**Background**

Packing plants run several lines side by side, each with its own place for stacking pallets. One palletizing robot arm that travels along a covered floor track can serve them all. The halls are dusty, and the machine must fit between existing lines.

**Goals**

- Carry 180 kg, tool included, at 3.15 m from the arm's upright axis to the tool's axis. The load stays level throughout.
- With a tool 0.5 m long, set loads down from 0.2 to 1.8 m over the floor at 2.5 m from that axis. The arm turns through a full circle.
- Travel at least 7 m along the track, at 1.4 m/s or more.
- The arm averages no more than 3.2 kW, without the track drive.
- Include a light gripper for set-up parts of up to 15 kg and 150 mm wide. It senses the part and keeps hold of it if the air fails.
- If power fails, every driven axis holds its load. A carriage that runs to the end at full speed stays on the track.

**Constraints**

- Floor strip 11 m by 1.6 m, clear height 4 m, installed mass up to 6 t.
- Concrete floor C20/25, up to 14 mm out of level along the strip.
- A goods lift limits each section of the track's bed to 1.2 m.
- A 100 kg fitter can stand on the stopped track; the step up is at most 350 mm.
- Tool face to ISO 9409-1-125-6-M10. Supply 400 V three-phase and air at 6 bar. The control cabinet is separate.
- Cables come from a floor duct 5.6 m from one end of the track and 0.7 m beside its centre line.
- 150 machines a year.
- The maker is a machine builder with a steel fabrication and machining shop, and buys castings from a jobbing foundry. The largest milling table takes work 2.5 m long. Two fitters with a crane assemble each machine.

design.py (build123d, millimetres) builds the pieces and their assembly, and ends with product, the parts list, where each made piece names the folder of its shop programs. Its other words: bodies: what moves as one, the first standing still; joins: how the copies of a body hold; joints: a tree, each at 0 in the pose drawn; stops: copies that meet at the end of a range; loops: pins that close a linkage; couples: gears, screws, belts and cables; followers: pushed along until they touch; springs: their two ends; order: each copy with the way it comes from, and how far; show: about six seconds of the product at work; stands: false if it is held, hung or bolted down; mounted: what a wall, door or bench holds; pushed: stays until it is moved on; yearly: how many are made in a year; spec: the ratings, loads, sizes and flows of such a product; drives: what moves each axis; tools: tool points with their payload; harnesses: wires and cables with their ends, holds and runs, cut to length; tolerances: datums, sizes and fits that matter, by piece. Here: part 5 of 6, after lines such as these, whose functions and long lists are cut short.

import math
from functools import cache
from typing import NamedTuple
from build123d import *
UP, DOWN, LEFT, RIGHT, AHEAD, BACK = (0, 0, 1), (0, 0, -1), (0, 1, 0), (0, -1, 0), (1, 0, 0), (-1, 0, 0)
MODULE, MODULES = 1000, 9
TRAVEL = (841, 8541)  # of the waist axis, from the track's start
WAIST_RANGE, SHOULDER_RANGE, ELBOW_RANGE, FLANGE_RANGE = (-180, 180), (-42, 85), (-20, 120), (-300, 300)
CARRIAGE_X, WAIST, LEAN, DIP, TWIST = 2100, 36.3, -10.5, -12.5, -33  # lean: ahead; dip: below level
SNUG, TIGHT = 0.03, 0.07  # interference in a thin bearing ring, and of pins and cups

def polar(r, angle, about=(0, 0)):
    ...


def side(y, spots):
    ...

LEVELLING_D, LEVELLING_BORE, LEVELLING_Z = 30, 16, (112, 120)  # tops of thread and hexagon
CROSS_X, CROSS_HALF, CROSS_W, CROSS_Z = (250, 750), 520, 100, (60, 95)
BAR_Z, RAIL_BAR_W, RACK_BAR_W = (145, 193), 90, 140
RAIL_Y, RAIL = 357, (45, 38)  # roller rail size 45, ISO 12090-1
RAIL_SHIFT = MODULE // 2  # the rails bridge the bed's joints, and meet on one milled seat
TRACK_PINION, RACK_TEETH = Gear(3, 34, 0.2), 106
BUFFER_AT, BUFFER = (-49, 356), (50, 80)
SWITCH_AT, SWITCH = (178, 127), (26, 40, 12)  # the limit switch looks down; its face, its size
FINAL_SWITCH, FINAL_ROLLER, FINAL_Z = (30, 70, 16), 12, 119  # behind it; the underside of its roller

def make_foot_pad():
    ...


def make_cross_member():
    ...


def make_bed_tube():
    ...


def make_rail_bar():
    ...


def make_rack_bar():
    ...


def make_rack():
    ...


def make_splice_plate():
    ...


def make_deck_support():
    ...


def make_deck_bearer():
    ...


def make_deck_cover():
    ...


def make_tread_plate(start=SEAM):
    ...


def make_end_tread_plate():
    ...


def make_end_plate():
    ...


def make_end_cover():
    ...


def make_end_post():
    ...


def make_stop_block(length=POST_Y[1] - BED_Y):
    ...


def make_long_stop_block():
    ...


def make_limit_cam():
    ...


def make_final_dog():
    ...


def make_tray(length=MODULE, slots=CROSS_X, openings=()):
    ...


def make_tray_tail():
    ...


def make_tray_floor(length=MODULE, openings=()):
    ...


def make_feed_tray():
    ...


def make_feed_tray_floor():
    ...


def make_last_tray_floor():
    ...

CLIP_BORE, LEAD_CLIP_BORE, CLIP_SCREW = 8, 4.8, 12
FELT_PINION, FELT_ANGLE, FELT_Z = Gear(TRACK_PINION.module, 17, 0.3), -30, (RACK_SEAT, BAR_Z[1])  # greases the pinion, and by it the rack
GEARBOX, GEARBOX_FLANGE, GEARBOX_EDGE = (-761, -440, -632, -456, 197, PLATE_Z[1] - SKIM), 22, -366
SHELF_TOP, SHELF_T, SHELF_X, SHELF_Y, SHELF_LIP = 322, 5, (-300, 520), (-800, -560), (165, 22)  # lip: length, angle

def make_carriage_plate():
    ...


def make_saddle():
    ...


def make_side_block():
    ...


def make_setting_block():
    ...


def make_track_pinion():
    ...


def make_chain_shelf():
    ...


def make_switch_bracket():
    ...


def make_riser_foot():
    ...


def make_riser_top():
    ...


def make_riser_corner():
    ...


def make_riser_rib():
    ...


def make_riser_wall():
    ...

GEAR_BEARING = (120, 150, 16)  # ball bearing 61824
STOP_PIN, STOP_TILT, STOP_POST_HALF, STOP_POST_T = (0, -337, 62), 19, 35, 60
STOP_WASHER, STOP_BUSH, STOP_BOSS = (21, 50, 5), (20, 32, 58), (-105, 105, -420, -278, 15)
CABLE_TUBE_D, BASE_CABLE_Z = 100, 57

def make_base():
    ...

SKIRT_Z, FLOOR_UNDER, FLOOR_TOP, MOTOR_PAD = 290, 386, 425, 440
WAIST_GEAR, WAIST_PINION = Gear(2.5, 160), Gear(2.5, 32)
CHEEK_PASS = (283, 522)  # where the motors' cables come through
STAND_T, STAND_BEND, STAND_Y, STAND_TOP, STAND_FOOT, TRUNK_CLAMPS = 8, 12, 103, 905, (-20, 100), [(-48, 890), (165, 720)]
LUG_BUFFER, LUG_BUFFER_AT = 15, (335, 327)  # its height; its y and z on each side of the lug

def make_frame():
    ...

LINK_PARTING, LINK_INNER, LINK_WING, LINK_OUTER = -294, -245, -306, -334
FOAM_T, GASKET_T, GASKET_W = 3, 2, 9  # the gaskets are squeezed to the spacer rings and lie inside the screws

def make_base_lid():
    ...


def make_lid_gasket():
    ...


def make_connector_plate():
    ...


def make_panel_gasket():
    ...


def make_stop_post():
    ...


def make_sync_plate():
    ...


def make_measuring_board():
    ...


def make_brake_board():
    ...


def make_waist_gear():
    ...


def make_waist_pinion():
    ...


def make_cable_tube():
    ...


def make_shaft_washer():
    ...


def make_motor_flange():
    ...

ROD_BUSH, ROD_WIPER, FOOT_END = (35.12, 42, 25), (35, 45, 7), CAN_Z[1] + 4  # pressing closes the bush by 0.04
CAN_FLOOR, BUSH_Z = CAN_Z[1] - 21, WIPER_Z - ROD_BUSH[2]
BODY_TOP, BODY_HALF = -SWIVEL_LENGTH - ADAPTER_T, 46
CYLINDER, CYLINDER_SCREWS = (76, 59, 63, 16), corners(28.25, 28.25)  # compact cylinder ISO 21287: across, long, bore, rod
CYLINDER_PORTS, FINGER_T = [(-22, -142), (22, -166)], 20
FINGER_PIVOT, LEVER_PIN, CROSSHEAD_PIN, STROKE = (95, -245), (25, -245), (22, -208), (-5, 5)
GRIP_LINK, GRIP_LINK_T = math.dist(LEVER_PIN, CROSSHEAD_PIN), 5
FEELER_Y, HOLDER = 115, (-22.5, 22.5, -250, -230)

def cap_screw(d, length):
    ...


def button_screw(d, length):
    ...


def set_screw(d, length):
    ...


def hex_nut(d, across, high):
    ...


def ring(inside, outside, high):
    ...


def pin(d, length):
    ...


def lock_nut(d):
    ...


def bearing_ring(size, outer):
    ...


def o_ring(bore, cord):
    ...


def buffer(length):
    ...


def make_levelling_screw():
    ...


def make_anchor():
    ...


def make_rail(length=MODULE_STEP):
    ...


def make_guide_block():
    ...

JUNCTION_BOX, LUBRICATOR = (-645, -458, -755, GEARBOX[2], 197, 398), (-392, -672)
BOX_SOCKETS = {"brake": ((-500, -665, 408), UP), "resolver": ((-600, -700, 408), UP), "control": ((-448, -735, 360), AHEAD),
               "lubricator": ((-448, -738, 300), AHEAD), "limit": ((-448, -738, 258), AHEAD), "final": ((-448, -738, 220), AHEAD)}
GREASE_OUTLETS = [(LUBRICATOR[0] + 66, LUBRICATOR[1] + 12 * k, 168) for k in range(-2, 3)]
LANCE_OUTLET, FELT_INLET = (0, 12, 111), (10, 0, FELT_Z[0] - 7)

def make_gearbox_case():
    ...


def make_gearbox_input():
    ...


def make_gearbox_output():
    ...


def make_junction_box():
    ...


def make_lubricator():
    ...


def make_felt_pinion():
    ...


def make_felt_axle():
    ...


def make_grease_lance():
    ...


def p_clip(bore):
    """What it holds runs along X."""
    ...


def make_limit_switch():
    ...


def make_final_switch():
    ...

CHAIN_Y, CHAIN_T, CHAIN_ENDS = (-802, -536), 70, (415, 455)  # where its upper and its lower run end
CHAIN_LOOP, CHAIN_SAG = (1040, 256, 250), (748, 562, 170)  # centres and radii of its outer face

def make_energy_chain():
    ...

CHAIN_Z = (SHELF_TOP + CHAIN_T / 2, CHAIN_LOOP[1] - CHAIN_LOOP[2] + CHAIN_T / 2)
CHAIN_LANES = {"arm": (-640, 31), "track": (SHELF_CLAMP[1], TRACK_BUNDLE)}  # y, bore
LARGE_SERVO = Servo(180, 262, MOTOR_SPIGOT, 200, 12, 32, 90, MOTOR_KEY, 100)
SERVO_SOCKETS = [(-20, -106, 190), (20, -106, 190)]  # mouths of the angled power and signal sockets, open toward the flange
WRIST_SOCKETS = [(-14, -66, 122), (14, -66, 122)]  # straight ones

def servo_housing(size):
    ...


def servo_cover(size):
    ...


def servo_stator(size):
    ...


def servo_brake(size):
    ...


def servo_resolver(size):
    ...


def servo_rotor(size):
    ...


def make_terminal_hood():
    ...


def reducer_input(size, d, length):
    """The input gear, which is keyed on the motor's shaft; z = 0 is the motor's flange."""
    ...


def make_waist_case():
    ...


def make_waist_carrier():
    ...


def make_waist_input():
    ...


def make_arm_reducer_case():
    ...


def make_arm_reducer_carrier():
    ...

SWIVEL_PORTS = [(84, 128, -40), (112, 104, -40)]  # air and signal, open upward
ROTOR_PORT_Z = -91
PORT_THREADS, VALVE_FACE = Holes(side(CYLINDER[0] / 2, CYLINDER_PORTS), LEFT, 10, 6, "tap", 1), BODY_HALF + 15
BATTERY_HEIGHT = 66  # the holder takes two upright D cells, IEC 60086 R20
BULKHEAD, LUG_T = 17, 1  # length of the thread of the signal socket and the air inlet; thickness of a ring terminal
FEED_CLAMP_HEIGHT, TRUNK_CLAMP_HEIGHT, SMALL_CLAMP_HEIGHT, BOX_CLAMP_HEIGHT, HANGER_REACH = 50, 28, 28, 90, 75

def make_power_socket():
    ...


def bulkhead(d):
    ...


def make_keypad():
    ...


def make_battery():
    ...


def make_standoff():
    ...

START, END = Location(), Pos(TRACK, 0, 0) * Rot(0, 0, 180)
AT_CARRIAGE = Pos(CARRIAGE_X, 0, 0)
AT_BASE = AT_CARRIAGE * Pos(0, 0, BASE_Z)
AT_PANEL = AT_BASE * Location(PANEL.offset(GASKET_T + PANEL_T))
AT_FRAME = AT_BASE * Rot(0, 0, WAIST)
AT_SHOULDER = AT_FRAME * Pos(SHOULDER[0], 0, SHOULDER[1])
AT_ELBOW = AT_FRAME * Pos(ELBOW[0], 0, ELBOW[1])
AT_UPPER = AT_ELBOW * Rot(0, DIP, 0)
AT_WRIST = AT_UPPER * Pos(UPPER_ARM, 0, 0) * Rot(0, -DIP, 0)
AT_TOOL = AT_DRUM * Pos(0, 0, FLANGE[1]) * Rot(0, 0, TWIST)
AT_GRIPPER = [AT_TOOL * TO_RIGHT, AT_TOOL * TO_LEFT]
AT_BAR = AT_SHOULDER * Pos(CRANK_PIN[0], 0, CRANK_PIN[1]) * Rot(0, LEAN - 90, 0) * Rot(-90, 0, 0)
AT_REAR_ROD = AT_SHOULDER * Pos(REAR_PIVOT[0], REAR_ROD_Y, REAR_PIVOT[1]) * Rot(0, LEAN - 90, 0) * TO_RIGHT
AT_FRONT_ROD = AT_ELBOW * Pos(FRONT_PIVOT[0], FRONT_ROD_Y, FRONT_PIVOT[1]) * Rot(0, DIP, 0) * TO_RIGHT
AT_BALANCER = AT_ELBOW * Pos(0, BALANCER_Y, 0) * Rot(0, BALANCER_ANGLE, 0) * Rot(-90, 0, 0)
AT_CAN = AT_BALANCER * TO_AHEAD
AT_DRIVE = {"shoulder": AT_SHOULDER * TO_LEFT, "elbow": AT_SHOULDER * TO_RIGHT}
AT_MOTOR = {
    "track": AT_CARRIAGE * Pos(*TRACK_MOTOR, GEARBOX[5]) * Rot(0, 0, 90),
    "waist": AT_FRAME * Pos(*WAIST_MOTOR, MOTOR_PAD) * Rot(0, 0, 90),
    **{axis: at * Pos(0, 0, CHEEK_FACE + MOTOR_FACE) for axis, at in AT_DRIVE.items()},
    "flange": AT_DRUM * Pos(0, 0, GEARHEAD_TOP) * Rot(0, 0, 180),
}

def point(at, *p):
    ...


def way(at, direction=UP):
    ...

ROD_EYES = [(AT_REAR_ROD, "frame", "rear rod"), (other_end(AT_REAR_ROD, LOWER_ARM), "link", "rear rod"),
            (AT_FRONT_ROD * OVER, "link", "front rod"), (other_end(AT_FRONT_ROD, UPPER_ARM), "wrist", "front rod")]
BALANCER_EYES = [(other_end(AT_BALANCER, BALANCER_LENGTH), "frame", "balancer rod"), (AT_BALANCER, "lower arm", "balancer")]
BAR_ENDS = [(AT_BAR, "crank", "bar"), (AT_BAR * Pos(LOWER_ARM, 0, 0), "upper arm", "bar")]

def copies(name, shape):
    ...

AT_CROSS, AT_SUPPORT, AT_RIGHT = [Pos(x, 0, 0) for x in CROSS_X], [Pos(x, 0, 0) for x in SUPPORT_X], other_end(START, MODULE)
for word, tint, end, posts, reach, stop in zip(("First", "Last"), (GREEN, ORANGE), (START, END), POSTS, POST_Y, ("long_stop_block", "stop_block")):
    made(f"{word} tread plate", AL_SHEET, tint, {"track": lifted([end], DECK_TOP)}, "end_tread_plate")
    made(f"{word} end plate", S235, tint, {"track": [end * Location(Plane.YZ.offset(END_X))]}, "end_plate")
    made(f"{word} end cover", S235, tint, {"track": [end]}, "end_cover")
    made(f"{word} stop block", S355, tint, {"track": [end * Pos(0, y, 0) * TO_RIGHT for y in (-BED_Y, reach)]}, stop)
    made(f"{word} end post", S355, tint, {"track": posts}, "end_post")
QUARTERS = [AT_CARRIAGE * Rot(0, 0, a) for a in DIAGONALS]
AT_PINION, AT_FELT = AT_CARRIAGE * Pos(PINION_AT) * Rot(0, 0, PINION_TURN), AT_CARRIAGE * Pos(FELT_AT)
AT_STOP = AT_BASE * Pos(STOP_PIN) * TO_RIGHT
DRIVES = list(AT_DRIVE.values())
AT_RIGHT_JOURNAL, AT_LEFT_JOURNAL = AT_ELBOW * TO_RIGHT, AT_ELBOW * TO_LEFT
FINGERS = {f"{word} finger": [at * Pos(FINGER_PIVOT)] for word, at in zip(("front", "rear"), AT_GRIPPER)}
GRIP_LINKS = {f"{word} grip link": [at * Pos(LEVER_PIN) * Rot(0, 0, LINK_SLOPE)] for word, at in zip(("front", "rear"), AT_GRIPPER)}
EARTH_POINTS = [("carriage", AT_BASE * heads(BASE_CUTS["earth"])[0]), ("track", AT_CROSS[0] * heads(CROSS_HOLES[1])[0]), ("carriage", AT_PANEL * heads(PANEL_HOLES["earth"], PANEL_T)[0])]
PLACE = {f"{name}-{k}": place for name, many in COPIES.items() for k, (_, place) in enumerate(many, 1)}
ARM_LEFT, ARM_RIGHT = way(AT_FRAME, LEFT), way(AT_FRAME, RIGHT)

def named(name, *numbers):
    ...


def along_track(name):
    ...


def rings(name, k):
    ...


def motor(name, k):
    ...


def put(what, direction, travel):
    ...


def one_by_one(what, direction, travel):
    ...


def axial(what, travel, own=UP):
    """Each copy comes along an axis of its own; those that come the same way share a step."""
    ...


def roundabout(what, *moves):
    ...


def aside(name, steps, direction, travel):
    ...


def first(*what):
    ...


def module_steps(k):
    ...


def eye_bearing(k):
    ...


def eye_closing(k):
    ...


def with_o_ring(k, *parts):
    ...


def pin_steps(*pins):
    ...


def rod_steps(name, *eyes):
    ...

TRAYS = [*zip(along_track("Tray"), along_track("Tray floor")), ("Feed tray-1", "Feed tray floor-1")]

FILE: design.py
TRACK_STEPS = [
    *[step for k in range(MODULES) for step in module_steps(k)],
    *axial("Splice plate", 100), *axial("Splice dowel", 60), *axial("Splice screw", 60), *axial("Floor anchor", 300),
    *[step for k, out in enumerate((RIGHT, LEFT)) for step in one_by_one(named("Rail")[k::2] + named("End rail", 2 - k, 3 + k), out, 250)], *axial("Rail screw", 150),
    *one_by_one(named("Rack"), RIGHT, 200), *axial("Rack screw", 200), *axial("Rack dowel", 200),
    *[step for k in (4, 3, 2, 1)
      for step in aside(f"runner {k}", [first(f"Guide block-{k}"), put(f"Saddle-{k}", UP, 80), *axial(named("Block screw", *range(6 * k - 5, 6 * k + 1)), 60)], BACK, 2700)], *axial("Grease lance", 150),
    *one_by_one(along_track("Deck cover") + along_track("Tread plate"), UP, 120), *axial(along_track("End cover"), 80, BACK), *axial("Deck screw", 30),
    put(along_track("End post")[:2], BACK, 250), put(along_track("End post")[2:], AHEAD, 250), *axial("Post dowel", 120), *axial("Post screw", 120), *axial("End buffer", 40),
    *[step for tray, floor in TRAYS for step in aside(tray, [first(floor), put([tray] + ["Tray tail-1"] * tray.startswith("Last"), UP, 150)], RIGHT, 100)], *axial("Tray screw", 40), *axial("Track earth screw", 40),
]

CARRIAGE_STEPS = [
    *axial("Side block", 200), *aside("carriage plate", [first("Carriage plate-1"), *axial("Hose clip", 30), *axial("Clip screw", 30)], UP, 100), *axial("Carriage screw", 200), *axial("Side block screw", 80),
    *aside("track drive", [first("Gearbox case-1", "Gearbox output-1", "Gearbox input-1"), put("Track pinion-1", DOWN, 80), put("Shaft washer-1", DOWN, 40), put("Shaft screw-1", DOWN, 60),
                           put(["Felt axle-1", "Felt pinion-1"], DOWN, 90)], RIGHT, 400),
    *axial("Gearbox dowel", 60), *axial("Setting block", 60), *axial("Setting screw", 70), *axial("Jack screw", 60),
    *axial("Gearbox screw", 80), *aside("track motor", with_o_ring(1, *motor("Track motor", 1), "Terminal hood-1"), UP, 150), *axial(named("Motor screw", 1, 2, 3, 4), 300),
    put("Junction box-1", RIGHT, 250), put("Lubricator-1", UP, 550), *axial("Box screw", 30),
    *aside("limit switch", [first("Switch bracket-1"), *axial("Limit switch", 30), *axial("Switch screw", 30), *axial("Final switch", 30, DOWN), *axial("Final switch screw", 30),
                            *axial("Lead clip", 30), *axial("Lead clip screw", 30)], RIGHT, 150), put("Chain shelf-1", RIGHT, 100), *axial("Edge screw", 40),
    put("Energy chain-1", AHEAD, 400), *axial("Chain screw", 60), *axial("Chain nut", 30), put(["Feed clamp-1", "Shelf clamp-1"], UP, 100),
    *axial(named("Clamp screw", 5, 6), 150), *axial("Shelf screw", 80), *axial("Shelf nut", 30),
    *aside("riser", [first("Riser corner-1"), *[put(c, UP, 200) for k in range(1, 5) for c in named("Riser corner", k)[k == 1:] + named("Riser wall", k)], put(named("Riser rib"), UP, 200),
                     put(named("Riser foot"), DOWN, 80), put(named("Riser top"), UP, 100)], UP, 400),
    # These screws are set in from the side; their 17 mm key comes straight down through the M24 holes above them.
    *[roundabout(named("Riser screw", 2 * k - 1, 2 * k), (UP, 90), (way(at, AHEAD), 120), (UP, 300)) for k, at in enumerate(QUARTERS, 1)],
]
WAIST_STEPS = [
    first("Frame-1"), *pin_steps(1, 5), *axial("Waist buffer", 40), *axial(named("Damper", 4, 5), 40), put(rings("Gear bearing", 1), DOWN, 150),
    *aside("waist reducer", [first("Waist case-1", "Waist carrier-1", "Waist input-1"), put("Waist O-ring-1", UP, 80), put("Carrier O-ring-1", DOWN, 30),
                             put("Waist gear-1", UP, 60), *axial("Gear screw", 80)], DOWN, 150), *axial("Waist screw", 120),
    *aside("base", [first("Base-1"), *aside("cable tube", [first("Cable tube-1"), put("Tube O-ring-1", DOWN, 30)], UP, 80), *axial("Drain plug", 40),
                    *aside("stop post", [first("Stop post-1"), *axial("Stop bush", 80)], UP, 400), put(named("Stop washer"), UP, 400), *axial("Stop pin", 140),
                    put("Sync plate-1", UP, 350), *axial("Sync screw", 40)], DOWN, 300),
    *axial("Carrier screw", 260), *axial("Cheek grommet", 40), put("Tube seal-1", UP, 60),
]
# The crank then turns in its bearing; a second leg of the sling carries its tail while the group is lifted in.
LOWER_ARM_STEPS = [
    first("Lower arm-1"), *axial("Arm cable entry", 60), *axial(named("Entry screw", 3, 4, 5, 6), 40), *axial(named("Damper", 1, 2, 3), 40),
    put("Crank-1", way(AT_FRAME, BACK), 500), *aside("crank hub", [first("Crank hub-1"), put("Hub dowel-1", ARM_LEFT, 40), put(rings("Crank bearing", 1), ARM_RIGHT, 60)], ARM_RIGHT, 100),
    *axial("Hub screw", 80), *axial("Crank retainer", 30), *axial("Retainer screw", 30),
]
# The reducers' output faces and screws go in with flange sealant, and the gear rooms are filled with oil; neither is a piece
DRIVE_STEPS = [
    *[step for k, at in enumerate(DRIVES, 1)
      for step in aside(f"reducer {k}", [first(*[f"Arm reducer {part}-{k}" for part in ("case", "carrier", "input")]), put(f"Case O-ring-{k}", way(at, DOWN), 90)], way(at), 250)],
    *axial("Case screw", 120), *axial("Shoulder screw", 200), *axial("Crank screw", 250),
    *[step for k, at in enumerate(DRIVES, 1) for step in aside(f"motor flange {k}", [first(f"Motor flange-{k}"), put(f"Flange O-ring-{k}", way(at, DOWN), 50)], way(at), 100)],
    *axial("Motor flange screw", 50), *axial("Oil plug", 40),
    *[step for k, (axis, at) in enumerate(AT_DRIVE.items(), 2) for step in aside(f"{axis} motor", with_o_ring(k + 1, *motor("Axis motor", k)), way(at), 120)], *axial(named("Motor screw", *range(9, 17)), 300),
]
UPPER_ARM_STEPS = [
    first("Upper arm-1"), *axial("Inner seal", 80), *[put(rings(name, k), out, 60) for name in ("Elbow bearing", "Wrist bearing") for k, out in ((1, ARM_RIGHT), (2, ARM_LEFT))],
    *axial(named("Elbow seal") + named("Wrist seal"), 40), *axial(named("Grease nipple", 1, 2, 3), 30),
    *aside("cable hanger", [first("Clamp cover-1"), put("Cable hanger-1", ARM_RIGHT, 30), *axial("Hanger screw", 30)], ARM_LEFT, 130),
    *aside("cable outlet", [first("Outlet cover-1"), *axial("Outlet grommet", 20)], ARM_LEFT, 40), *axial(named("Cover screw", 5, 6, 7, 8), 30),
    *axial(named("Cable clamp", 1, 2), 30), *axial(named("Clamp screw", 7, 8, 9, 10), 70),
]
WRIST_STEPS = [
    first("Wrist housing-1"), *pin_steps(4), put(["Gearhead case-1", "Gearhead carrier-1", "Gearhead input-1"], DOWN, 120), *axial("Gearhead screw", 100),
    put(motor("Wrist motor", 1), UP, 560), *axial("Wrist motor screw", 200), put("Tool flange-1", DOWN, 40), *axial("Flange screw", 80), put("Tool pin-1", DOWN, 30),
    *axial(named("Cable clamp", 3), 30), *axial(named("Clamp screw", 11, 12), 70),
]
# Can and head are welded and painted empty. A press holds the springs while the foot's screws go in or come out, and two jacking screws
# push the rod out to its pins; the steps take the springs at their fitted length
BALANCER_STEPS = [
    first("Balancer can-1"), put("Balancer head-1", way(AT_CAN, DOWN), 40),
    *aside("balancer piston", [first("Balancer rod-1"), put("Balancer piston-1", way(AT_CAN, DOWN), 40), *axial("Piston screw", 80), {"put": ["Guide strip-1"], "in_place": "wound"}], way(AT_CAN), 800),
    put("Spring guide-1", way(AT_CAN), 800), put(["Outer spring-1", "Inner spring-1"], way(AT_CAN), 800), put("Spring guide-2", way(AT_CAN), 260),
    *aside("balancer foot", [first("Balancer foot-1"), *one_by_one(["Balancer bush-1", "Rod wiper-1"], way(AT_CAN), 80)], way(AT_CAN), 80), *axial("Foot screw", 30), *axial("Jacking plug", 60),
    *axial("Eye stud", 50, DOWN), *axial("Balancer eye", 50, BACK), eye_bearing(5), eye_bearing(6),
]
LINKAGE_STEPS = [
    first("Air cylinder-1", "Air piston-1"), put("Crosshead-1", DOWN, 40), *axial("Crosshead screw", 60), put(named("Grip pin", 2, 4), way(AT_GRIPPER[0]), 80),
    put(named("Grip link", 1, 4), way(AT_GRIPPER[0]), 60), put(named("Grip pin", 1, 3), way(AT_GRIPPER[1]), 80),
    *[step for k in (1, 2) for step in aside(f"finger {k}", [first(f"Finger-{k}"), *axial(named("Finger bush", k), 40), *axial(named("Jaw", k), 150, BACK), *axial(named("Jaw screw", 2 * k - 1, 2 * k), 50),
                                                             *axial(named("Jaw pad", k), 80, DOWN)], way(AT_GRIPPER[1]), 90)],
    put(named("Grip link", 2, 3), way(AT_GRIPPER[1]), 60),
]
GRIPPER_STEPS = [
    first("Gripper half-1"), put(named("Finger pin"), way(AT_GRIPPER[0]), 60), *aside("linkage", LINKAGE_STEPS, way(AT_GRIPPER[0]), 100), put("Gripper half-2", way(AT_GRIPPER[0]), 60), *axial("Body screw", 80),
    put("Gripper adapter-1", UP, 40), *axial("Adapter screw", 50), *axial("Feeler holder", 40), *axial("Holder screw", 120), put("Feeler-1", DOWN, 60),
]
ORDER = [
    *TRACK_STEPS, *CARRIAGE_STEPS,
    *aside("waist", WAIST_STEPS, UP, 300), *axial("Base washer", 1250), *axial("Base bolt", 1250),
    *aside("lower arm", LOWER_ARM_STEPS, UP, 900), *DRIVE_STEPS,
    *aside("upper arm", UPPER_ARM_STEPS, UP, 400), put("Left journal-1", ARM_LEFT, 180), put("Right journal-1", ARM_RIGHT, 180), *axial("Tie rod", 450), *axial("Tie nut", 50), *axial("Ring nut", 180),
    *aside("parallel bar", [first("Parallel bar-1"), eye_bearing(7), eye_bearing(8), *axial("Bar retainer", 40), *axial(named("Cap screw", *range(19, 25)), 30)], way(AT_FRAME * Rot(0, 10, 0), BACK), 900),
    *axial("Bar pin", 240, DOWN), *axial("Bar sleeve", 110), *axial(named("Pivot nut", 7, 8), 20),
    *aside("waist motor", [*with_o_ring(2, *motor("Axis motor", 1)), put("Waist pinion-1", DOWN, 100), put("Shaft washer-2", DOWN, 40), put("Shaft screw-2", DOWN, 60)], UP, 600), *axial(named("Motor screw", 5, 6, 7, 8), 300),
    *aside("trunk stand", [first("Trunk stand-1"), *axial("Trunk clamp", 30), *axial(named("Clamp screw", 1, 2, 3, 4), 70)], way(AT_FRAME, AHEAD), 700),
    roundabout(named("Stand screw"), (UP, 60), (way(AT_FRAME, AHEAD), 500)),
    *aside("wrist", WRIST_STEPS, way(AT_FRAME, AHEAD), 200), put("Wrist shaft-1", ARM_RIGHT, 400), *axial("Wrist sleeve", 100), *axial("Wrist nut", 40),
    *aside("front rod", rod_steps("Front rod-1", 3, 4), ARM_RIGHT, 150),
    *aside("link", [first("Link-1"), *pin_steps(2, 3), put(rings("Elbow bearing", 3), ARM_LEFT, 60), put(rings("Elbow bearing", 4), ARM_RIGHT, 90),
                    *axial("Link seal", 40), *axial(named("Grease nipple", 4), 30)], ARM_RIGHT, 200),
    *axial("Link nut", 50), *axial("Link cap", 30), *axial(named("Cap screw", 25, 26, 27), 30),
    *aside("rear rod", rod_steps("Rear rod-1", 1, 2), ARM_RIGHT, 100), *aside("balancer", BALANCER_STEPS, ARM_LEFT, 200), *[step for k in range(1, 7) for step in eye_closing(k)],
    put("Counterweight-1", way(AT_FRAME, BACK), 200), *axial("Weight screw", 1150),
    put(["Swivel rotor-1", "Swivel ring-1"], DOWN, 60), *axial("Tool screw", 130), *axial("Swivel stay", 60), *axial("Stay screw", 40), *aside("gripper", GRIPPER_STEPS, DOWN, 60), *axial("Swivel screw", 50), *axial("Holding valve", 50, LEFT),
    *axial("Standoff", 30), put(["Measuring board-1", "Brake board-1", "Battery-1"], UP, 220), *axial("Board screw", 30), *axial("Battery screw", 60), *axial("Base earth screw", 220),
    *axial("Base cable entry", 40), *axial(named("Entry screw", 1, 2), 40),
    *axial("Box clamp", 40), *axial(named("Clamp screw", 13, 14, 15, 16), 130),
    *axial("Panel gasket", 40), *axial("Panel spacer", 40),
    *aside("connector plate", [first("Connector plate-1"), *axial(["Power socket-1", "Signal socket-1", "Air inlet-1"], 40), *axial(["Socket nut-1", "Inlet nut-1"], 30), *axial("Socket screw", 50),
                               *axial("Brake keypad", 40, DOWN), *axial("Keypad screw", 30), *axial("Plate earth screw", 30)], way(AT_PANEL), 60),
    *axial("Panel screw", 40), *axial("Hand hole cover", 30), *axial("Hand hole screw", 30),
    *axial("Pocket cover", 30), *axial(named("Cover screw", 1, 2, 3, 4), 30), *axial("Lid gasket", 60), *axial("Lid spacer", 60), *axial("Base lid", 60), *axial("Lid screw", 40),
]

# ================================================================ motion

TRACK_RATIO, WAIST_RATIO, ARM_RATIO, FLANGE_RATIO = 12, 37, 192.75, 81


def joint(name, on, moves, at, axis=UP, kind="hinge", **words):
    return {"name": name, "type": kind, "on": on, "moves": moves, "at": list(at.position), "axis": way(at, axis), **words}


def loop(a, b, at):
    return {"between": [a, b], "at": list(at.position), "axis": way(at)}


def from_pose(limits, pose):
    return [limit - pose for limit in limits]


JOINTS = [
    joint("track", "track", "carriage", AT_CARRIAGE * Pos(0, 0, BAR_Z[1] + RAIL[1]), AHEAD, "slide", range=from_pose(TRAVEL, CARRIAGE_X)),
    joint("waist", "carriage", "frame", AT_BASE * Pos(0, 0, 260), range=from_pose(WAIST_RANGE, WAIST)),
    joint("stop post", "carriage", "stop post", AT_STOP, range=[-STOP_TILT, STOP_TILT], holds_by=["Stop washer-1", "Stop post-1"]),
    # The controller keeps crank and lower arm 20 to 160 degrees apart, so not every pair of these two ranges can be reached;
    joint("shoulder", "frame", "lower arm", AT_SHOULDER, LEFT, range=from_pose(SHOULDER_RANGE, LEAN), after={"elbow": sum(SHOULDER_RANGE) / 2 - DIP}),
    joint("elbow", "frame", "crank", AT_SHOULDER, LEFT, range=from_pose(ELBOW_RANGE, DIP), after={"shoulder": sum(ELBOW_RANGE) / 2 - LEAN}),
    joint("elbow pivot", "lower arm", "upper arm", AT_ELBOW, LEFT),
    joint("wrist pivot", "upper arm", "wrist", AT_WRIST, LEFT),
    joint("flange", "wrist", "flange", AT_TOOL, range=from_pose(FLANGE_RANGE, TWIST)),
    joint("bar pivot", "crank", "bar", AT_BAR),
    joint("link pivot", "lower arm", "link", AT_RIGHT_JOURNAL * Pos(0, 0, -LINK_INNER)),
    joint("rear rod pivot", "frame", "rear rod", AT_REAR_ROD),
    joint("front rod pivot", "link", "front rod", AT_FRONT_ROD),
    joint("balancer pivot", "lower arm", "balancer", AT_BALANCER),
    joint("balancer stroke", "balancer", "balancer rod", AT_CAN * Pos(0, 0, BUSH_Z + ROD_BUSH[2] / 2), kind="slide", range=[-12, 278]),  # the shoulder's dampers end it
    joint("grip", "flange", "piston", AT_TOOL * Pos(0, 0, BODY_TOP - CYLINDER[1]), kind="slide", range=STROKE),
    *[joint(body, "flange", body, at[0]) for body, at in FINGERS.items()],
    *[joint(body, "piston", body, at[0] * Pos(GRIP_LINK, 0, 0)) for body, at in GRIP_LINKS.items()],
    joint("track pinion", "carriage", "track pinion", AT_PINION * Pos(0, 0, GEARBOX[4])),
    joint("felt pinion", "carriage", "felt pinion", AT_FELT * Pos(0, 0, FELT_Z[1])),
    joint("waist gear", "frame", "waist gear", AT_FRAME * Pos(0, 0, FLOOR_UNDER)),
    *[joint(f"{axis} rotor", on, f"{axis} rotor", AT_MOTOR[axis]) for axis, on in zip(AT_MOTOR, ("carriage", "frame", "frame", "frame", "wrist"))],
]
LOOPS = [*[loop(own, body, at) for at, body, own in (BAR_ENDS[1], ROD_EYES[1], ROD_EYES[3], BALANCER_EYES[0])], *[loop(body, finger, at[0]) for (body, at), finger in zip(GRIP_LINKS.items(), FINGERS)]]
COUPLES = [
    {"follows": "track pinion", "drive": "track", "ratio": math.degrees(1 / TRACK_PINION.r), "between": ["Track pinion-1", "Rack-2"]},  # and each other rack in turn
    {"follows": "felt pinion", "drive": "track pinion", "ratio": -TRACK_PINION.teeth / FELT_PINION.teeth, "between": ["Felt pinion-1", "Track pinion-1"]},
    {"follows": "track rotor", "drive": "track pinion", "ratio": -TRACK_RATIO, "between": ["Gearbox input-1", "Gearbox output-1"], "unit": True},
    {"follows": "waist gear", "drive": "waist", "ratio": WAIST_RATIO, "between": ["Waist input-1", "Waist carrier-1"], "unit": True},
    {"follows": "waist rotor", "drive": "waist gear", "ratio": -WAIST_GEAR.teeth / WAIST_PINION.teeth, "between": ["Waist pinion-1", "Waist gear-1"]},
    {"follows": "shoulder rotor", "drive": "shoulder", "ratio": ARM_RATIO, "between": ["Arm reducer input-1", "Arm reducer carrier-1"], "unit": True},
    {"follows": "elbow rotor", "drive": "elbow", "ratio": -ARM_RATIO, "between": ["Arm reducer input-2", "Arm reducer carrier-2"], "unit": True},
    {"follows": "flange rotor", "drive": "flange", "ratio": FLANGE_RATIO, "between": ["Gearhead input-1", "Gearhead carrier-1"], "unit": True},
]
AXES = [("track", "Track motor", 1, 5800, 12000, 1600), ("waist", "Axis motor", 1, 3800, 9500, 130), ("shoulder", "Axis motor", 2, 4000, 10000, 130),
        ("elbow", "Axis motor", 3, 4000, 10000, 130), ("flange", "Wrist motor", 1, 320, 950, 300)]  # rated, peak, speed

SHOW = [
    {"move": {"waist": 50, "shoulder": 50, "elbow": 65, "flange": -50, "grip": STROKE[0]}, "seconds": 1.2},
    {"move": {"grip": STROKE[1]}, "seconds": 0.3},
    {"move": {"shoulder": 5, "elbow": 15}, "seconds": 0.8},
    {"move": {"track": 4000, "waist": -130, "flange": 130}, "seconds": 3},
    {"move": {"shoulder": 70, "elbow": 60}, "seconds": 1},
    {"move": {"grip": STROKE[0]}, "seconds": 0.3},
    {"move": {"shoulder": 10, "elbow": 10}, "seconds": 0.9},
]

# ================================================================ wiring
# The controller stands in a cabinet of its own; its floor cables come in through the feed tray, at the energy chain's fixed end.
# Rails, all from the cabinet: five servo drives, 400 V (12 A rated and 30 A peak; wrist 3.5 and 10 A); RELEASE, 24 V 4 A from the brake contactor;
# +24V, 4 A, for release by hand; +24S, 1 A, for measuring board, valve, lubricator and sensors; air at 6 bar. A battery keeps the turn counts.
# Motors: a screened cable each, by the power socket. Brakes and winding sensors (these in series): brake board J3 to J6. Resolvers: measuring board J3 to J6.
# Track brake, resolver, limit switch, final switch and lubricator: the junction box. Gripper valve and feeler: the tool cable, by the signal socket and the swivel.
# Fuses on the brake board: RELEASE 4 A, release by hand 2 A, each brake 1.5 A. Each motor has its earth core; base, connector plate and track have an earth screw each.
# The cabinet's two-channel stop takes the torque off the drives and drops RELEASE, so that all five brakes close; each coil dies against a 33 V clamp.
# The final switch's two contacts lie in the two channels of that stop, on cores of their own.

BRAKE_FEED, KEY_NETS = ["+24V", "GND", "RELEASE", "PTC0", "PTC4"], ["KEYS", "BRAKE1", "BRAKE2", "BRAKE3", "BRAKE4"]
LINK_NETS, TOOL_NETS, BATTERY_NETS = ["+24S", "GND", "LINK_A", "LINK_B"], ["+24S", "VALVE", "GND", "FEELER"], ["BATTERY", "GND"]
FINAL_NETS = ["STOP1_OUT", "STOP1_IN", "STOP2_OUT", "STOP2_IN"]
BRAKE_AMPS, MOTOR_AMPS, MOTOR_MM2 = (0.8, 0.8, 0.8, 0.5), (12, 12, 12, 3.5), (2.5, 2.5, 2.5, 0.75)
CORES = ("white", "brown", "green", "yellow", "grey", "pink", "blue", "red", "black", "violet", "grey-pink", "red-blue", "white-green", "brown-green", "white-yellow")  # DIN 47100
PHASES, SENSOR_CORES = ("brown", "black", "grey", "green-yellow"), {1: "brown", 3: "blue", 4: "black"}
ARM_AXES = ("waist", "shoulder", "elbow", "flange")
HOUSINGS = dict(zip(AT_MOTOR, ["Track motor housing-1", *named("Axis motor housing"), "Wrist motor housing-1"]))


def brake_nets(k):
    return [f"BRAKE{k}", "GND", f"PTC{k - 1}", f"PTC{k}"]


def resolver_nets(k):
    return ["EXC", "GND", f"SIN{k}", "MID", f"COS{k}", "MID"]


def cable(kind, a, b, nets, amps, pins=(1, 1), colours=CORES):
    """Its cores take the pins in turn, from those given."""
    return {"kind": f"{len(nets)}x{kind} cable", "from": a, "to": b,
            "cores": [[net, str(pins[0] + k), str(pins[1] + k), colours[k], amps * (net[:2] not in ("PE", "PT"))] for k, net in enumerate(nets)]}


def motor_cable(k, mm2, kind, a, b, pins):
    """At the arm's power socket the earth core goes to the bar on the leading PE contact."""
    made_up = cable(f"{mm2} screened {kind}", a, b, [f"U{k + 1}", f"V{k + 1}", f"W{k + 1}", "PE"], MOTOR_AMPS[k % 4], pins, PHASES)
    for n, plug in enumerate((a, b), 1):
        if plug == "power" and k < len(ARM_AXES):
            made_up["cores"][-1][n] = f"PE{k + 1}"
    return made_up


def hose(a, b, d=8):
    return {"kind": "PU hose", "d": d, "from": a, "to": b}


def end(copy, by, at, out, **words):
    """at and out are in the copy's own frame."""
    return {"on": copy, "by": by, "at": point(PLACE[copy], *at), "out": way(PLACE[copy], out), **words}


def motor_ends(axis):
    size, sockets, out = ("M17", WRIST_SOCKETS, RIGHT) if axis == "flange" else ("M23", SERVO_SOCKETS, DOWN)
    return {f"{axis} {word}": end(HOUSINGS[axis], f"{size} {poles}", at, out, keyed="labels") for word, poles, at in zip(("power", "resolver"), (8, 12), sockets)}


def grip(copy, at, along=AHEAD):
    return {"by": copy, "at": point(PLACE[copy], *at), "along": way(PLACE[copy], along)}


def spot(frame, at, along, **words):
    return {"at": point(frame, *at), "along": way(frame, along), **words}


def run(a, length, b, frame=START, *points, **words):
    return {"via": [a, length, *[point(frame, *p) for p in points], b], **words}


def lead(name, after, a, b, length, frame, points, **conductors):
    return {"name": name, "after": after, "ends": {"a": a, "b": b}, "runs": [run("a", length, "b", frame, *points, **(SLEEVED if "wires" in conductors else {}))], **conductors}


def sensor_cable(signal, a="a", b="b"):
    """Pins as in IEC 60947-5-2."""
    return {"kind": "3x0.25 cable", "from": a, "to": b, "cores": [[net, str(pin), str(pin), colour, 0.1] for net, (pin, colour) in zip(("+24S", "GND", signal), SENSOR_CORES.items())]}


def box_end(name, by):
    return end("Junction box-1", by, *BOX_SOCKETS[name])


def chain_runs(lane):
    y, (x, z, r) = CHAIN_LANES[lane][0], CHAIN_LOOP
    bend = side(y, [*[polar(r - CHAIN_T / 2, a, (x, z)) for a in range(-90, 121, 35)], (CHAIN_SAG[0], CHAIN_Z[0])])
    return [run("floor", 48, "lower link"), run("lower link", 1950, "upper link", AT_CARRIAGE, *bend)]


def chain_holds(lane):
    return {f"{word} link": grip("Energy chain-1", (x + 8, CHAIN_LANES[lane][0], z)) for word, x, z in zip(("upper", "lower"), CHAIN_ENDS, CHAIN_Z)}


def floor_end(lane):
    # The cables aren't cut here: they go on through the chain's other 3.4 m to its fixed end in the feed tray, and to the cabinet.
    return {"by": "open", "body": "carriage", "at": point(AT_CARRIAGE, CHAIN_ENDS[1] - 40, CHAIN_LANES[lane][0], CHAIN_Z[1]), "out": AHEAD}


SLEEVED = {"cover": "braid"}
ARM_HARNESS = {
    "name": "Arm", "after": "Panel screw-1",
    "ends": {
        "power": {**end("Power socket-1", "heavy-duty 32", (0, 0, -14), DOWN), "on": "Connector plate-1", "drawn": "Power socket-1", "amps": 16},
        "signal": {**end("Signal socket-1", "M23 12", (0, 0, -BULKHEAD), DOWN), "on": "Connector plate-1", "drawn": "Signal socket-1"},
        "air": end("Air inlet-1", "fitting", (0, 0, -BULKHEAD), DOWN),
        "earth": {"on": "Base earth screw-1", "by": "ring M6", "at": point(EARTH_POINTS[0][1]), "out": RIGHT, "row": UP},
        "bond": {"on": "Plate earth screw-1", "by": "ring M6", "at": point(EARTH_POINTS[2][1]), "out": way(AT_PANEL, LEFT), "row": way(AT_PANEL, DOWN)},
        "feed": {"board": "Brake board-1", "ref": "J1"}, "link": {"board": "Measuring board-1", "ref": "J1"},
        **{f"{axis} {word}": {"board": board, "ref": f"J{k}", "keyed": "labels"} for k, axis in enumerate(ARM_AXES, 3) for word, board in (("brake", "Brake board-1"), ("input", "Measuring board-1"))},
        **{name: plug for axis in ARM_AXES for name, plug in motor_ends(axis).items()},
        "valve": end("Swivel ring-1", "fitting", SWIVEL_PORTS[0], UP), "tool": end("Swivel ring-1", "M12 4", SWIVEL_PORTS[1], UP),
    },
    "holds": {
        **{name: grip(copy, (0, 0, BOX_CLAMP_HEIGHT)) for name, copy in zip(("brakes", "inputs"), named("Box clamp"))},
        "base": grip("Base cable entry-1", (0, 0, 9), UP), **{name: grip(copy, (0, 0, TRUNK_CLAMP_HEIGHT)) for name, copy in zip(("stand", "frame"), named("Trunk clamp"))},
        "foot": grip("Arm cable entry-1", (0, 0, 9), UP), "top": grip("Arm cable entry-2", (0, 0, 9), UP), "hanger": grip("Cable hanger-1", (45, 0, -HANGER_REACH)),
        **{name: grip(copy, (0, 0, SMALL_CLAMP_HEIGHT)) for name, copy in zip(("arm", "nose", "wrist"), named("Cable clamp"))},
    },
    "runs": [
        run("power", 285, "base", **SLEEVED), run("signal", 275, "base"), run("air", 265, "base"), run("power", 200, "earth", AT_BASE, (610, 75, 105), (565, 70, 45)),
        run("power", 155, "bond", AT_PANEL, (70, 15, -55), (35, 25, -25)),
        run("power", 285, "feed", AT_BASE, (630, 130, 130), (570, 250, 100), **SLEEVED), run("signal", 235, "link", AT_BASE, (620, -110, 125), (606, -190, 90)),
        run("base", 200, "brakes", AT_BASE, (505, 40, 75), **SLEEVED), run("base", 180, "inputs", AT_BASE, (505, -35, 75), **SLEEVED),
        *[run(f"{word}s", length, f"{axis} {word}") for word in ("brake", "input") for axis, length in zip(ARM_AXES, (102, 108, 118, 132))],
        # The trunk hangs in a U in the riser and rises 1.07 m along the waist's axis: 168 degrees a metre at the ends of the range.
        # It has no sleeve there, so that each cable twists by itself; the thickest, 10 mm across, bears 199.
        {"via": ["base", 1800, *[point(AT_BASE, x, 0, z) for x, z in ((300, 55), (205, -40), (195, -190), (100, -272), (5, -190), (0, 100))], point(AT_FRAME, -6, 12, 400), point(AT_FRAME, -38, 62, 700), "stand"]},
        run("stand", 450, "frame", AT_FRAME, *side(STAND_Y - TRUNK_CLAMP_HEIGHT, [(-28, 948), (20, 968), (68, 948), (88, 840), (108, 740)]), **SLEEVED),
        *[run("frame", length, f"waist {word}", AT_FRAME, (245, 80, 660), (200, 125, 540), (70, 175, z), (-10, y, 520)) for word, length, y, z in (("power", 560, 188, 470), ("resolver", 600, 225, 450))],
        *[run("frame", length, f"{axis} {word}", AT_FRAME, (265 + dx, 55 + s * 20, 650), (275 + dx, 15 + s * 115, 540), (CHEEK_PASS[0] + dx, s * 295, CHEEK_PASS[1]), (292 + 2 * dx, s * 385, 615))
          for axis, s, lengths in (("shoulder", 1, (695, 680)), ("elbow", -1, (790, 805))) for word, length, dx in zip(("power", "resolver"), lengths, (6 * s, -8 * s))],
        run("frame", 530, "foot", AT_FRAME, (300, 55, 735), (375, 45, 860), **SLEEVED), run("foot", 910, "top", **SLEEVED),
        run("top", 485, "hanger", AT_UPPER, (35, 0, 0), (30, 3, 140), **SLEEVED),
        run("hanger", 740, "arm", AT_UPPER, (370, -10, 185), (464, 82, 167), (570, 160, 145), **SLEEVED), run("arm", 408, "nose", **SLEEVED),
        run("nose", 490, "wrist", AT_WRIST, (-30, 195, -60), **SLEEVED),
        *[run("wrist", length, f"flange {word}", AT_WRIST, (x - 15, 215, -70), (x + 5, 235, -25), (x, 185, 15)) for word, length, x in (("power", 320, 274), ("resolver", 290, 246))],
        run("wrist", 340, "valve", AT_WRIST, (265, 175, -110), (335, 140, -200)), run("wrist", 350, "tool", AT_WRIST, (290, 172, -100), (365, 120, -180)),
    ],
    "wires": [[net, f"power.{k + 16}", f"feed.{k}", f"0.75 mm2 {colour}", 3 * (k < 4)] for k, (net, colour) in enumerate(zip(BRAKE_FEED, ("red", "blue", "orange", "white", "grey")), 1)]
    + [["PE", f"power.{pin}", f"{screw}.1", "4 mm2 green-yellow"] for pin, screw in (("PE", "earth"), ("PE5", "bond"))],
    "cables": [
        *[motor_cable(k, MOTOR_MM2[k], "robot", "power", f"{axis} power", (4 * k + 1, 1)) for k, axis in enumerate(ARM_AXES)],
        *[cable("0.25 robot", f"{axis} brake", f"{axis} power", brake_nets(k + 1), BRAKE_AMPS[k], (1, 5)) for k, axis in enumerate(ARM_AXES)],
        *[cable("0.14 screened robot", f"{axis} input", f"{axis} resolver", resolver_nets(k + 1), 0.05) for k, axis in enumerate(ARM_AXES)],
        cable("0.25 screened", "signal", "link", LINK_NETS, 0.3), cable("0.25 screened robot", "signal", "tool", TOOL_NETS, 0.2, (5, 1)), hose("air", "valve"),
    ],
}
ARM_FEED = {
    "name": "Arm feed",
    "ends": {"floor": floor_end("arm"), "power": end("Power socket-1", "heavy-duty 32", (0, 0, 28), UP, amps=16, row=way(AT_PANEL, LEFT), exit=way(AT_PANEL, AHEAD)),
             "signal": end("Signal socket-1", "M23 12", (0, 0, 22), UP, exit=way(AT_PANEL, RIGHT)), "air": end("Air inlet-1", "fitting", (0, 0, 22), UP)},
    "holds": {**chain_holds("arm"), "plate": grip("Feed clamp-1", (0, 0, FEED_CLAMP_HEIGHT)), "fork": spot(AT_CARRIAGE, (650, -190, 490), (0.3, 1, 0.1))},
    "runs": [*chain_runs("arm"), run("upper link", 365, "plate", AT_CARRIAGE, (285, -545, 398), **SLEEVED), run("plate", 415, "fork", AT_CARRIAGE, (560, -380, 445), **SLEEVED),
             run("fork", 620, "power", AT_CARRIAGE, (715, 60, 520), (745, 205, 610), **SLEEVED), run("fork", 290, "signal", AT_CARRIAGE, (700, -90, 570)), run("fork", 420, "air", AT_CARRIAGE, (740, -50, 560), (790, -15, 660))],
    "cables": [*[motor_cable(k, mm2, "chain", "floor", "power", (4 * k + 1,) * 2) for k, mm2 in enumerate((4, 4, 4, 0.75))], cable("0.75 chain", "floor", "power", BRAKE_FEED, 3, (17, 17)),
               cable("0.25 screened chain", "floor", "signal", LINK_NETS + TOOL_NETS, 0.3, (23, 1)), hose("floor", "air")],
    "wires": [["PE", "floor.22", "power.PE", "4 mm2 green-yellow flex"]],
}
TRACK_FEED = {
    "name": "Track feed",
    "ends": {"floor": floor_end("track"), "power": motor_ends("track")["track power"], "control": box_end("control", "M23 17"), "brake": box_end("brake", "M12 4"),
             "switch": end("Limit switch-1", "lead", (SWITCH_AT[0], SWITCH_AT[1] + SWITCH[1], SHELF_T + SWITCH[2] / 2), LEFT), "limit": box_end("limit", "M12 5"),
             "roller": end("Final switch-1", "lead", (SWITCH_AT[0], FINAL_Z + FINAL_SWITCH[1], -FINAL_SWITCH[2] / 2), LEFT), "final": {**box_end("final", "M12 4"), "keyed": "B-coded"}},
    "holds": {**chain_holds("track"), "shelf": grip("Shelf clamp-1", (0, 0, SMALL_CLAMP_HEIGHT)),
              **{name: grip(clip, (0, 0, LEAD_CLIP_BORE / 2 + 1.5)) for name, clip in zip(("bracket", "behind"), named("Lead clip"))}},
    "runs": [*chain_runs("track"), run("upper link", 630, "shelf", **SLEEVED), run("shelf", 190, "control"),
             run("shelf", 500, "power", AT_CARRIAGE, (-350, -660, 395), (-490, -575, 425)), run("power", 195, "brake", AT_CARRIAGE, (-552, -585, 460), (-515, -640, 490)),
             run("switch", 110, "bracket"), run("bracket", 490, "shelf", AT_CARRIAGE, (155, -532, 335), (30, -630, 345)),
             run("roller", 57, "behind"), run("behind", 520, "shelf", AT_CARRIAGE, (150, -494, 285), (110, -535, 332), (10, -640, 345)),
             # These two go down in a bow, clear of the shelf's rear edge, each in its sleeve.
             run("shelf", 245, "limit", AT_CARRIAGE, (-290, -745, 355), (-340, -752, 330), (-358, -745, 280), **SLEEVED),
             run("shelf", 285, "final", AT_CARRIAGE, (-290, -755, 355), (-340, -765, 325), (-355, -755, 250), **SLEEVED)],
    "cables": [motor_cable(4, 2.5, "chain", "floor", "power", (1, 1)), cable("0.25", "brake", "power", brake_nets(5), BRAKE_AMPS[0], (1, 5)), sensor_cable("LIMIT", "switch", "limit"),
               cable("0.25", "roller", "final", FINAL_NETS, 0.1), cable("0.25 screened chain", "floor", "control", [*BRAKE_FEED[:3], *brake_nets(5)[2:], *LINK_NETS, "LIMIT", "LUBE", *FINAL_NETS], 0.8, (5, 1))],
}
GREASED = [end(lance, "fitting", LANCE_OUTLET, LEFT) for lance in named("Grease lance")]  # rear left, rear right, front left, front right
OUTLETS = [end("Lubricator-1", "fitting", at, AHEAD) for at in GREASE_OUTLETS]
GREASE_LINES = {
    "name": "Grease lines", "after": "Edge screw-1",
    "ends": {**dict(zip("abc", OUTLETS)), "front right": GREASED[3], "front left": GREASED[2], "rear left": GREASED[0]},
    "holds": {**{f"clip {k}": grip(clip, (0, 0, CLIP_BORE / 2 + 1.5)) for k, clip in enumerate(named("Hose clip"), 1)}, "fork": spot(AT_CARRIAGE, (-265, -672, 182), (1, 0.6, 0.5))},
    "runs": [*[run(outlet, 70, "fork") for outlet in "abc"], run("fork", 300, "clip 1", AT_CARRIAGE, (-190, -530, 290), **SLEEVED),
             run("clip 1", 415, "front right", AT_CARRIAGE, (60, -520, 305), (180, -545, 285)), *[run(f"clip {k}", length, f"clip {k + 1}", **SLEEVED) for k, length in enumerate((356, 308, 308, 266), 1)],
             *[run("clip 5", 310, f"{word} left", AT_CARRIAGE, (s * 60, 512, 322), (s * 200, 512, 290)) for word, s in (("front", 1), ("rear", -1))]],
    "cables": [hose(a, b, 4) for a, b in zip("abc", ("front right", "front left", "rear left"))],
}

HARNESSES = [
    ARM_HARNESS, ARM_FEED, TRACK_FEED, GREASE_LINES,
    lead("Near block line", "Edge screw-1", OUTLETS[3], GREASED[1], 250, AT_CARRIAGE, [(-285, -625, 195), (-250, -550, 265)], cables=[hose("a", "b", 4)]),
    lead("Felt line", "Felt axle-1", OUTLETS[4], end("Felt axle-1", "fitting", FELT_INLET, AHEAD), 330, AT_CARRIAGE, [(-300, -610, 165), (-350, -560, 162)], cables=[hose("a", "b", 4)]),
    {"name": "Track earth", "runs": [run("a", 160, "b", AT_CROSS[0], (0, -CROSS_HALF - 12, 20), (-50, -CROSS_HALF - 20, 5))], "wires": [["PE", "a.1", "b.1", "10 mm2 green-yellow"]],
     "ends": {"a": {"on": "Track earth screw-1", "by": "ring M8", "at": point(EARTH_POINTS[1][1]), "out": DOWN, "row": RIGHT}, "b": {"by": "open", "at": point(AT_CROSS[0], -120, -CROSS_HALF - 20, 5), "out": AHEAD}}},
    lead("Track resolver lead", "Box screw-1", box_end("resolver", "M12 8"), motor_ends("track")["track resolver"], 270, AT_CARRIAGE, [(-570, -660, 480), (-535, -580, 445)],
         cables=[cable("0.14 screened", "a", "b", resolver_nets(5), 0.05)]),
    lead("Lubricator lead", "Box screw-1", end("Lubricator-1", "lead", (LUBRICATOR[0] + 30, LUBRICATOR[1], 280), AHEAD), box_end("lubricator", "M8 4"), 165, AT_CARRIAGE, [(-325, -705, 290)],
         cables=[sensor_cable("LUBE")]),
    lead("Feeler lead", "Swivel screw-1", end("Feeler-1", "lead", (0, 0, HOLDER[3] + 8), UP), end("Swivel rotor-1", "M8 4", (0, 75, ROTOR_PORT_Z), LEFT), 150, AT_TOOL, [(0, 130, -125)],
         cables=[sensor_cable("FEELER")]),
    *[lead(f"{word} hose", "Holding valve-1", end("Swivel rotor-1", "fitting", (x, math.sqrt(75 ** 2 - x ** 2), ROTOR_PORT_Z), LEFT), end("Holding valve-1", "fitting", (x, VALVE_FACE, z), LEFT),
           length, AT_TOOL, [(x, 105, (z + ROTOR_PORT_Z) / 2)], cables=[hose("a", "b", 6)]) for word, length, (x, z) in zip(("Opening", "Closing"), (107, 142), CYLINDER_PORTS)],
    lead("Keypad lead", "Panel screw-1", end("Brake keypad-1", "JST XH 5", (0, 0, -12), DOWN, row=LEFT), {"board": "Brake board-1", "ref": "J2"}, 245, AT_BASE, [(560, 240, 130)],
         wires=[[net, f"a.{k}", f"b.{k}", f"AWG22 {CORES[k]}", BRAKE_AMPS[0]] for k, net in enumerate(KEY_NETS, 1)]),
    lead("Battery lead", "Battery screw-1", end("Battery-1", "lead", (0, 0, BATTERY_HEIGHT), UP), {"board": "Measuring board-1", "ref": "J2"}, 150, AT_BASE, [(556, -295, 108)],
         wires=[[net, f"a.{k}", f"b.{k}", f"AWG24 {colour}", 0.01] for k, (net, colour) in enumerate(zip(BATTERY_NETS, ("red", "black")), 1)]),
]

if __name__ == "__main__":
    assembly = Compound(children=[
        *copies("First foot pad", make_foot_pad()),  # First foot pad
        *copies("Foot pad", make_foot_pad()),  # Foot pad
        *copies("Last foot pad", make_foot_pad()),  # Last foot pad
        *copies("First cross member", make_cross_member()),  # First cross member
        *copies("Cross member", make_cross_member()),  # Cross member
        *copies("Last cross member", make_cross_member()),  # Last cross member
        *copies("First bed tube", make_bed_tube()),  # First bed tube
        *copies("Bed tube", make_bed_tube()),  # Bed tube
        *copies("Last bed tube", make_bed_tube()),  # Last bed tube
        *copies("First rack bar", make_rack_bar()),  # First rack bar
        *copies("Rack bar", make_rack_bar()),  # Rack bar
        *copies("Last rack bar", make_rack_bar()),  # Last rack bar
        *copies("First rail bar", make_rail_bar()),  # First rail bar
        *copies("Rail bar", make_rail_bar()),  # Rail bar
        *copies("Last rail bar", make_rail_bar()),  # Last rail bar
        *copies("First deck support", make_deck_support()),  # First deck support
        *copies("Deck support", make_deck_support()),  # Deck support
        *copies("Last deck support", make_deck_support()),  # Last deck support
        *copies("First deck bearer", make_deck_bearer()),  # First deck bearer
        *copies("Deck bearer", make_deck_bearer()),  # Deck bearer
        *copies("Last deck bearer", make_deck_bearer()),  # Last deck bearer
        *copies("First deck cover", make_deck_cover()),  # First deck cover
        *copies("Deck cover", make_deck_cover()),  # Deck cover
        *copies("Last deck cover", make_deck_cover()),  # Last deck cover
        *copies("Tray", make_tray()),  # Tray
        *copies("Last tray", make_tray()),  # Last tray
        *copies("Feed tray", make_feed_tray()),  # Feed tray
        *copies("Tread plate", make_tread_plate()),  # Tread plate
        *copies("Tray floor", make_tray_floor()),  # Tray floor
        *copies("Feed tray floor", make_feed_tray_floor()),  # Feed tray floor
        *copies("Last tray floor", make_last_tray_floor()),  # Last tray floor
        *copies("Tray tail", make_tray_tail()),  # Tray tail
        *copies("First tread plate", make_end_tread_plate()),  # First tread plate
        *copies("First end plate", make_end_plate()),  # First end plate
        *copies("First end cover", make_end_cover()),  # First end cover
        *copies("First stop block", make_long_stop_block()),  # First stop block
        *copies("First end post", make_end_post()),  # First end post
        *copies("Last tread plate", make_end_tread_plate()),  # Last tread plate
        *copies("Last end plate", make_end_plate()),  # Last end plate
        *copies("Last end cover", make_end_cover()),  # Last end cover
        *copies("Last stop block", make_stop_block()),  # Last stop block
        *copies("Last end post", make_end_post()),  # Last end post
        *copies("Splice plate", make_splice_plate()),  # Splice plate
        *copies("Limit cam", make_limit_cam()),  # Limit cam
        *copies("Final dog", make_final_dog()),  # Final dog
        *copies("Rack", make_rack()),  # Rack
        *copies("Rail", make_rail()),  # Rail
        *copies("End rail", make_rail(RAIL_SHIFT)),  # End rail
        *copies("Levelling screw", make_levelling_screw()),  # Levelling screw
        *copies("Levelling nut", lock_nut(LEVELLING_D)),  # Levelling nut
        *copies("Floor anchor", make_anchor()),  # Floor anchor
        *copies("End buffer", buffer(BUFFER[1])),  # End buffer
        *copies("Rail screw", cap_screw(12, 40)),  # Rail screw
        *copies("Rack screw", cap_screw(8, 35)),  # Rack screw
        *copies("Rack dowel", pin(10, 45)),  # Rack dowel
        *copies("Splice screw", cap_screw(12, 30)),  # Splice screw
        *copies("Splice dowel", pin(16, 40)),  # Splice dowel
        *copies("Deck screw", button_screw(6, 16)),  # Deck screw
        *copies("Tray screw", button_screw(8, 16)),  # Tray screw
        *copies("Post screw", cap_screw(16, 90)),  # Post screw
        *copies("Post dowel", pin(25 + SNUG / 2, 90)),  # Post dowel
        *copies("Guide block", make_guide_block()),  # Guide block
        *copies("Saddle", make_saddle()),  # Saddle
        *copies("Side block", make_side_block()),  # Side block
        *copies("Carriage plate", make_carriage_plate()),  # Carriage plate
        *copies("Chain shelf", make_chain_shelf()),  # Chain shelf
        *copies("Switch bracket", make_switch_bracket()),  # Switch bracket
        *copies("Setting block", make_setting_block()),  # Setting block
        *copies("Riser foot", make_riser_foot()),  # Riser foot
        *copies("Riser corner", make_riser_corner()),  # Riser corner
        *copies("Riser rib", make_riser_rib()),  # Riser rib
        *copies("Riser top", make_riser_top()),  # Riser top
        *copies("Riser wall", make_riser_wall()),  # Riser wall
        *copies("Track pinion", make_track_pinion()),  # Track pinion
        *copies("Gearbox case", make_gearbox_case()),  # Gearbox case
        *copies("Gearbox output", make_gearbox_output()),  # Gearbox output
        *copies("Gearbox input", make_gearbox_input()),  # Gearbox input
        *copies("Track motor housing", servo_housing(LARGE_SERVO)),  # Track motor housing
        *copies("Track motor cover", servo_cover(LARGE_SERVO)),  # Track motor cover
        *copies("Track motor stator", servo_stator(LARGE_SERVO)),  # Track motor stator
        *copies("Track motor brake", servo_brake(LARGE_SERVO)),  # Track motor brake
        *copies("Track motor resolver", servo_resolver(LARGE_SERVO)),  # Track motor resolver
        *copies("Track motor rotor", servo_rotor(LARGE_SERVO)),  # Track motor rotor
        *copies("Terminal hood", make_terminal_hood()),  # Terminal hood
        *copies("Junction box", make_junction_box()),  # Junction box
        *copies("Lubricator", make_lubricator()),  # Lubricator
        *copies("Felt pinion", make_felt_pinion()),  # Felt pinion
        *copies("Felt axle", make_felt_axle()),  # Felt axle
        *copies("Grease lance", make_grease_lance()),  # Grease lance
        *copies("Hose clip", p_clip(CLIP_BORE)),  # Hose clip
        *copies("Clip screw", button_screw(5, 12)),  # Clip screw
        *copies("Lead clip", p_clip(LEAD_CLIP_BORE)),  # Lead clip
        *copies("Lead clip screw", button_screw(5, 8)),  # Lead clip screw
        *copies("Limit switch", make_limit_switch()),  # Limit switch
        *copies("Switch screw", cap_screw(3, 16)),  # Switch screw
        *copies("Final switch", make_final_switch()),  # Final switch
        *copies("Final switch screw", cap_screw(4, 20)),  # Final switch screw
        *copies("Energy chain", make_energy_chain()),  # Energy chain
        *copies("Block screw", cap_screw(10, 35)),  # Block screw
        *copies("Carriage screw", cap_screw(16, 150)),  # Carriage screw
        *copies("Side block screw", cap_screw(16, 45)),  # Side block screw
        *copies("Gearbox screw", cap_screw(12, 40)),  # Gearbox screw
        *copies("Gearbox dowel", pin(12, 40)),  # Gearbox dowel
        *copies("Setting screw", cap_screw(10, 45)),  # Setting screw
        *copies("Jack screw", set_screw(10, 35)),  # Jack screw
        *copies("Edge screw", cap_screw(8, 20)),  # Edge screw
        *copies("Chain screw", cap_screw(8, 25)),  # Chain screw
        *copies("Chain nut", hex_nut(8, 13, 9.2)),  # Chain nut
        *copies("Shelf screw", cap_screw(6, 20)),  # Shelf screw
        *copies("Shelf nut", hex_nut(6, 10, 7)),  # Shelf nut
        *copies("Box screw", cap_screw(6, 16)),  # Box screw
        *copies("Riser screw", cap_screw(20, 80)),  # Riser screw
        *copies("Base", make_base()),  # Base
        *copies("Cable tube", make_cable_tube()),  # Cable tube
        *copies("Stop post", make_stop_post()),  # Stop post
        *copies("Stop washer", ring(*STOP_WASHER)),  # Stop washer
        *copies("Stop bush", ring(STOP_BUSH[0] + 0.1, STOP_BUSH[1] + 0.2, STOP_BUSH[2])),  # Stop bush
        *copies("Sync plate", make_sync_plate()),  # Sync plate
        *copies("Lid gasket", make_lid_gasket()),  # Lid gasket
        *copies("Base lid", make_base_lid()),  # Base lid
        *copies("Panel gasket", make_panel_gasket()),  # Panel gasket
        *copies("Connector plate", make_connector_plate()),  # Connector plate
        *copies("Measuring board", make_measuring_board()),  # Measuring board
        *copies("Brake board", make_brake_board()),  # Brake board
        *copies("Battery", make_battery()),  # Battery
        *copies("Standoff", make_standoff()),  # Standoff
        *copies("Power socket", make_power_socket()),  # Power socket
        *copies("Signal socket", bulkhead(20)),  # Signal socket
        *copies("Socket nut", hex_nut(20, 30, 10)),  # Socket nut
        *copies("Air inlet", bulkhead(16)),  # Air inlet
        *copies("Inlet nut", hex_nut(16, 24, 8)),  # Inlet nut
        *copies("Brake keypad", make_keypad()),  # Brake keypad
        *copies("Frame", make_frame()),  # Frame
        *copies("Waist buffer", buffer(LUG_BUFFER)),  # Waist buffer
        *copies("Waist gear", make_waist_gear()),  # Waist gear
        *copies("Waist pinion", make_waist_pinion()),  # Waist pinion
        *copies("Shaft washer", make_shaft_washer()),  # Shaft washer
        *copies("Waist case", make_waist_case()),  # Waist case
        *copies("Waist carrier", make_waist_carrier()),  # Waist carrier
        *copies("Waist input", make_waist_input()),  # Waist input
        *copies("Gear bearing inner ring", bearing_ring(GEAR_BEARING, False)),  # Gear bearing inner ring
        *copies("Gear bearing outer ring", bearing_ring(GEAR_BEARING, True)),  # Gear bearing outer ring
        *copies("Tube seal", ring(CABLE_TUBE_D - 0.1, 140.3, 12)),  # Tube seal
        *copies("Waist O-ring", o_ring(433, 4)),  # Waist O-ring
        *copies("Carrier O-ring", o_ring(220, 4)),  # Carrier O-ring
        *copies("Tube O-ring", o_ring(95.5, 2.5)),  # Tube O-ring
        *copies("Drain plug", set_screw(12, 10)),  # Drain plug
        *copies("Base bolt", cap_screw(24, 90)),  # Base bolt
        *copies("Base washer", ring(25, 44, 4)),  # Base washer
        *copies("Carrier screw", cap_screw(16, 60)),  # Carrier screw
        *copies("Waist screw", cap_screw(12, 60)),  # Waist screw
        *copies("Gear screw", cap_screw(8, 35)),  # Gear screw
        *copies("Shaft screw", cap_screw(12, 30)),  # Shaft screw
        *copies("Stop pin", pin(20, 120)),  # Stop pin
        *copies("Sync screw", button_screw(6, 12)),  # Sync screw
        *copies("Lid spacer", ring(6.4, 12, GASKET_T)),  # Lid spacer
        *copies("Panel spacer", ring(6.4, 12, GASKET_T)),  # Panel spacer
        *copies("Lid screw", button_screw(6, 12)),  # Lid screw
        *copies("Panel screw", button_screw(6, 16)),  # Panel screw
        *copies("Socket screw", cap_screw(4, 10)),  # Socket screw
        *copies("Keypad screw", cap_screw(4, 8)),  # Keypad screw
        *copies("Board screw", cap_screw(3, 6)),  # Board screw
        *copies("Battery screw", button_screw(5, 12)),  # Battery screw
        *copies("Axis motor housing", servo_housing(LARGE_SERVO)),  # Axis motor housing
        *copies("Axis motor cover", servo_cover(LARGE_SERVO)),  # Axis motor cover
        *copies("Axis motor stator", servo_stator(LARGE_SERVO)),  # Axis motor stator
        *copies("Axis motor brake", servo_brake(LARGE_SERVO)),  # Axis motor brake
        *copies("Axis motor resolver", servo_resolver(LARGE_SERVO)),  # Axis motor resolver
        *copies("Axis motor rotor", servo_rotor(LARGE_SERVO)),  # Axis motor rotor
        *copies("Arm reducer case", make_arm_reducer_case()),  # Arm reducer case
        *copies("Arm reducer carrier", make_arm_reducer_carrier()),  # Arm reducer carrier
        *copies("Arm reducer input", reducer_input(LARGE_SERVO, 56, 110)),  # Arm reducer input
        *copies("Motor flange", make_motor_flange()),  # Motor flange
        *copies("Flange O-ring", o_ring(353, 4)),  # Flange O-ring
        *copies("Case O-ring", o_ring(273, 4)),  # Case O-ring
        *copies("Motor O-ring", o_ring(137, 3)),  # Motor O-ring
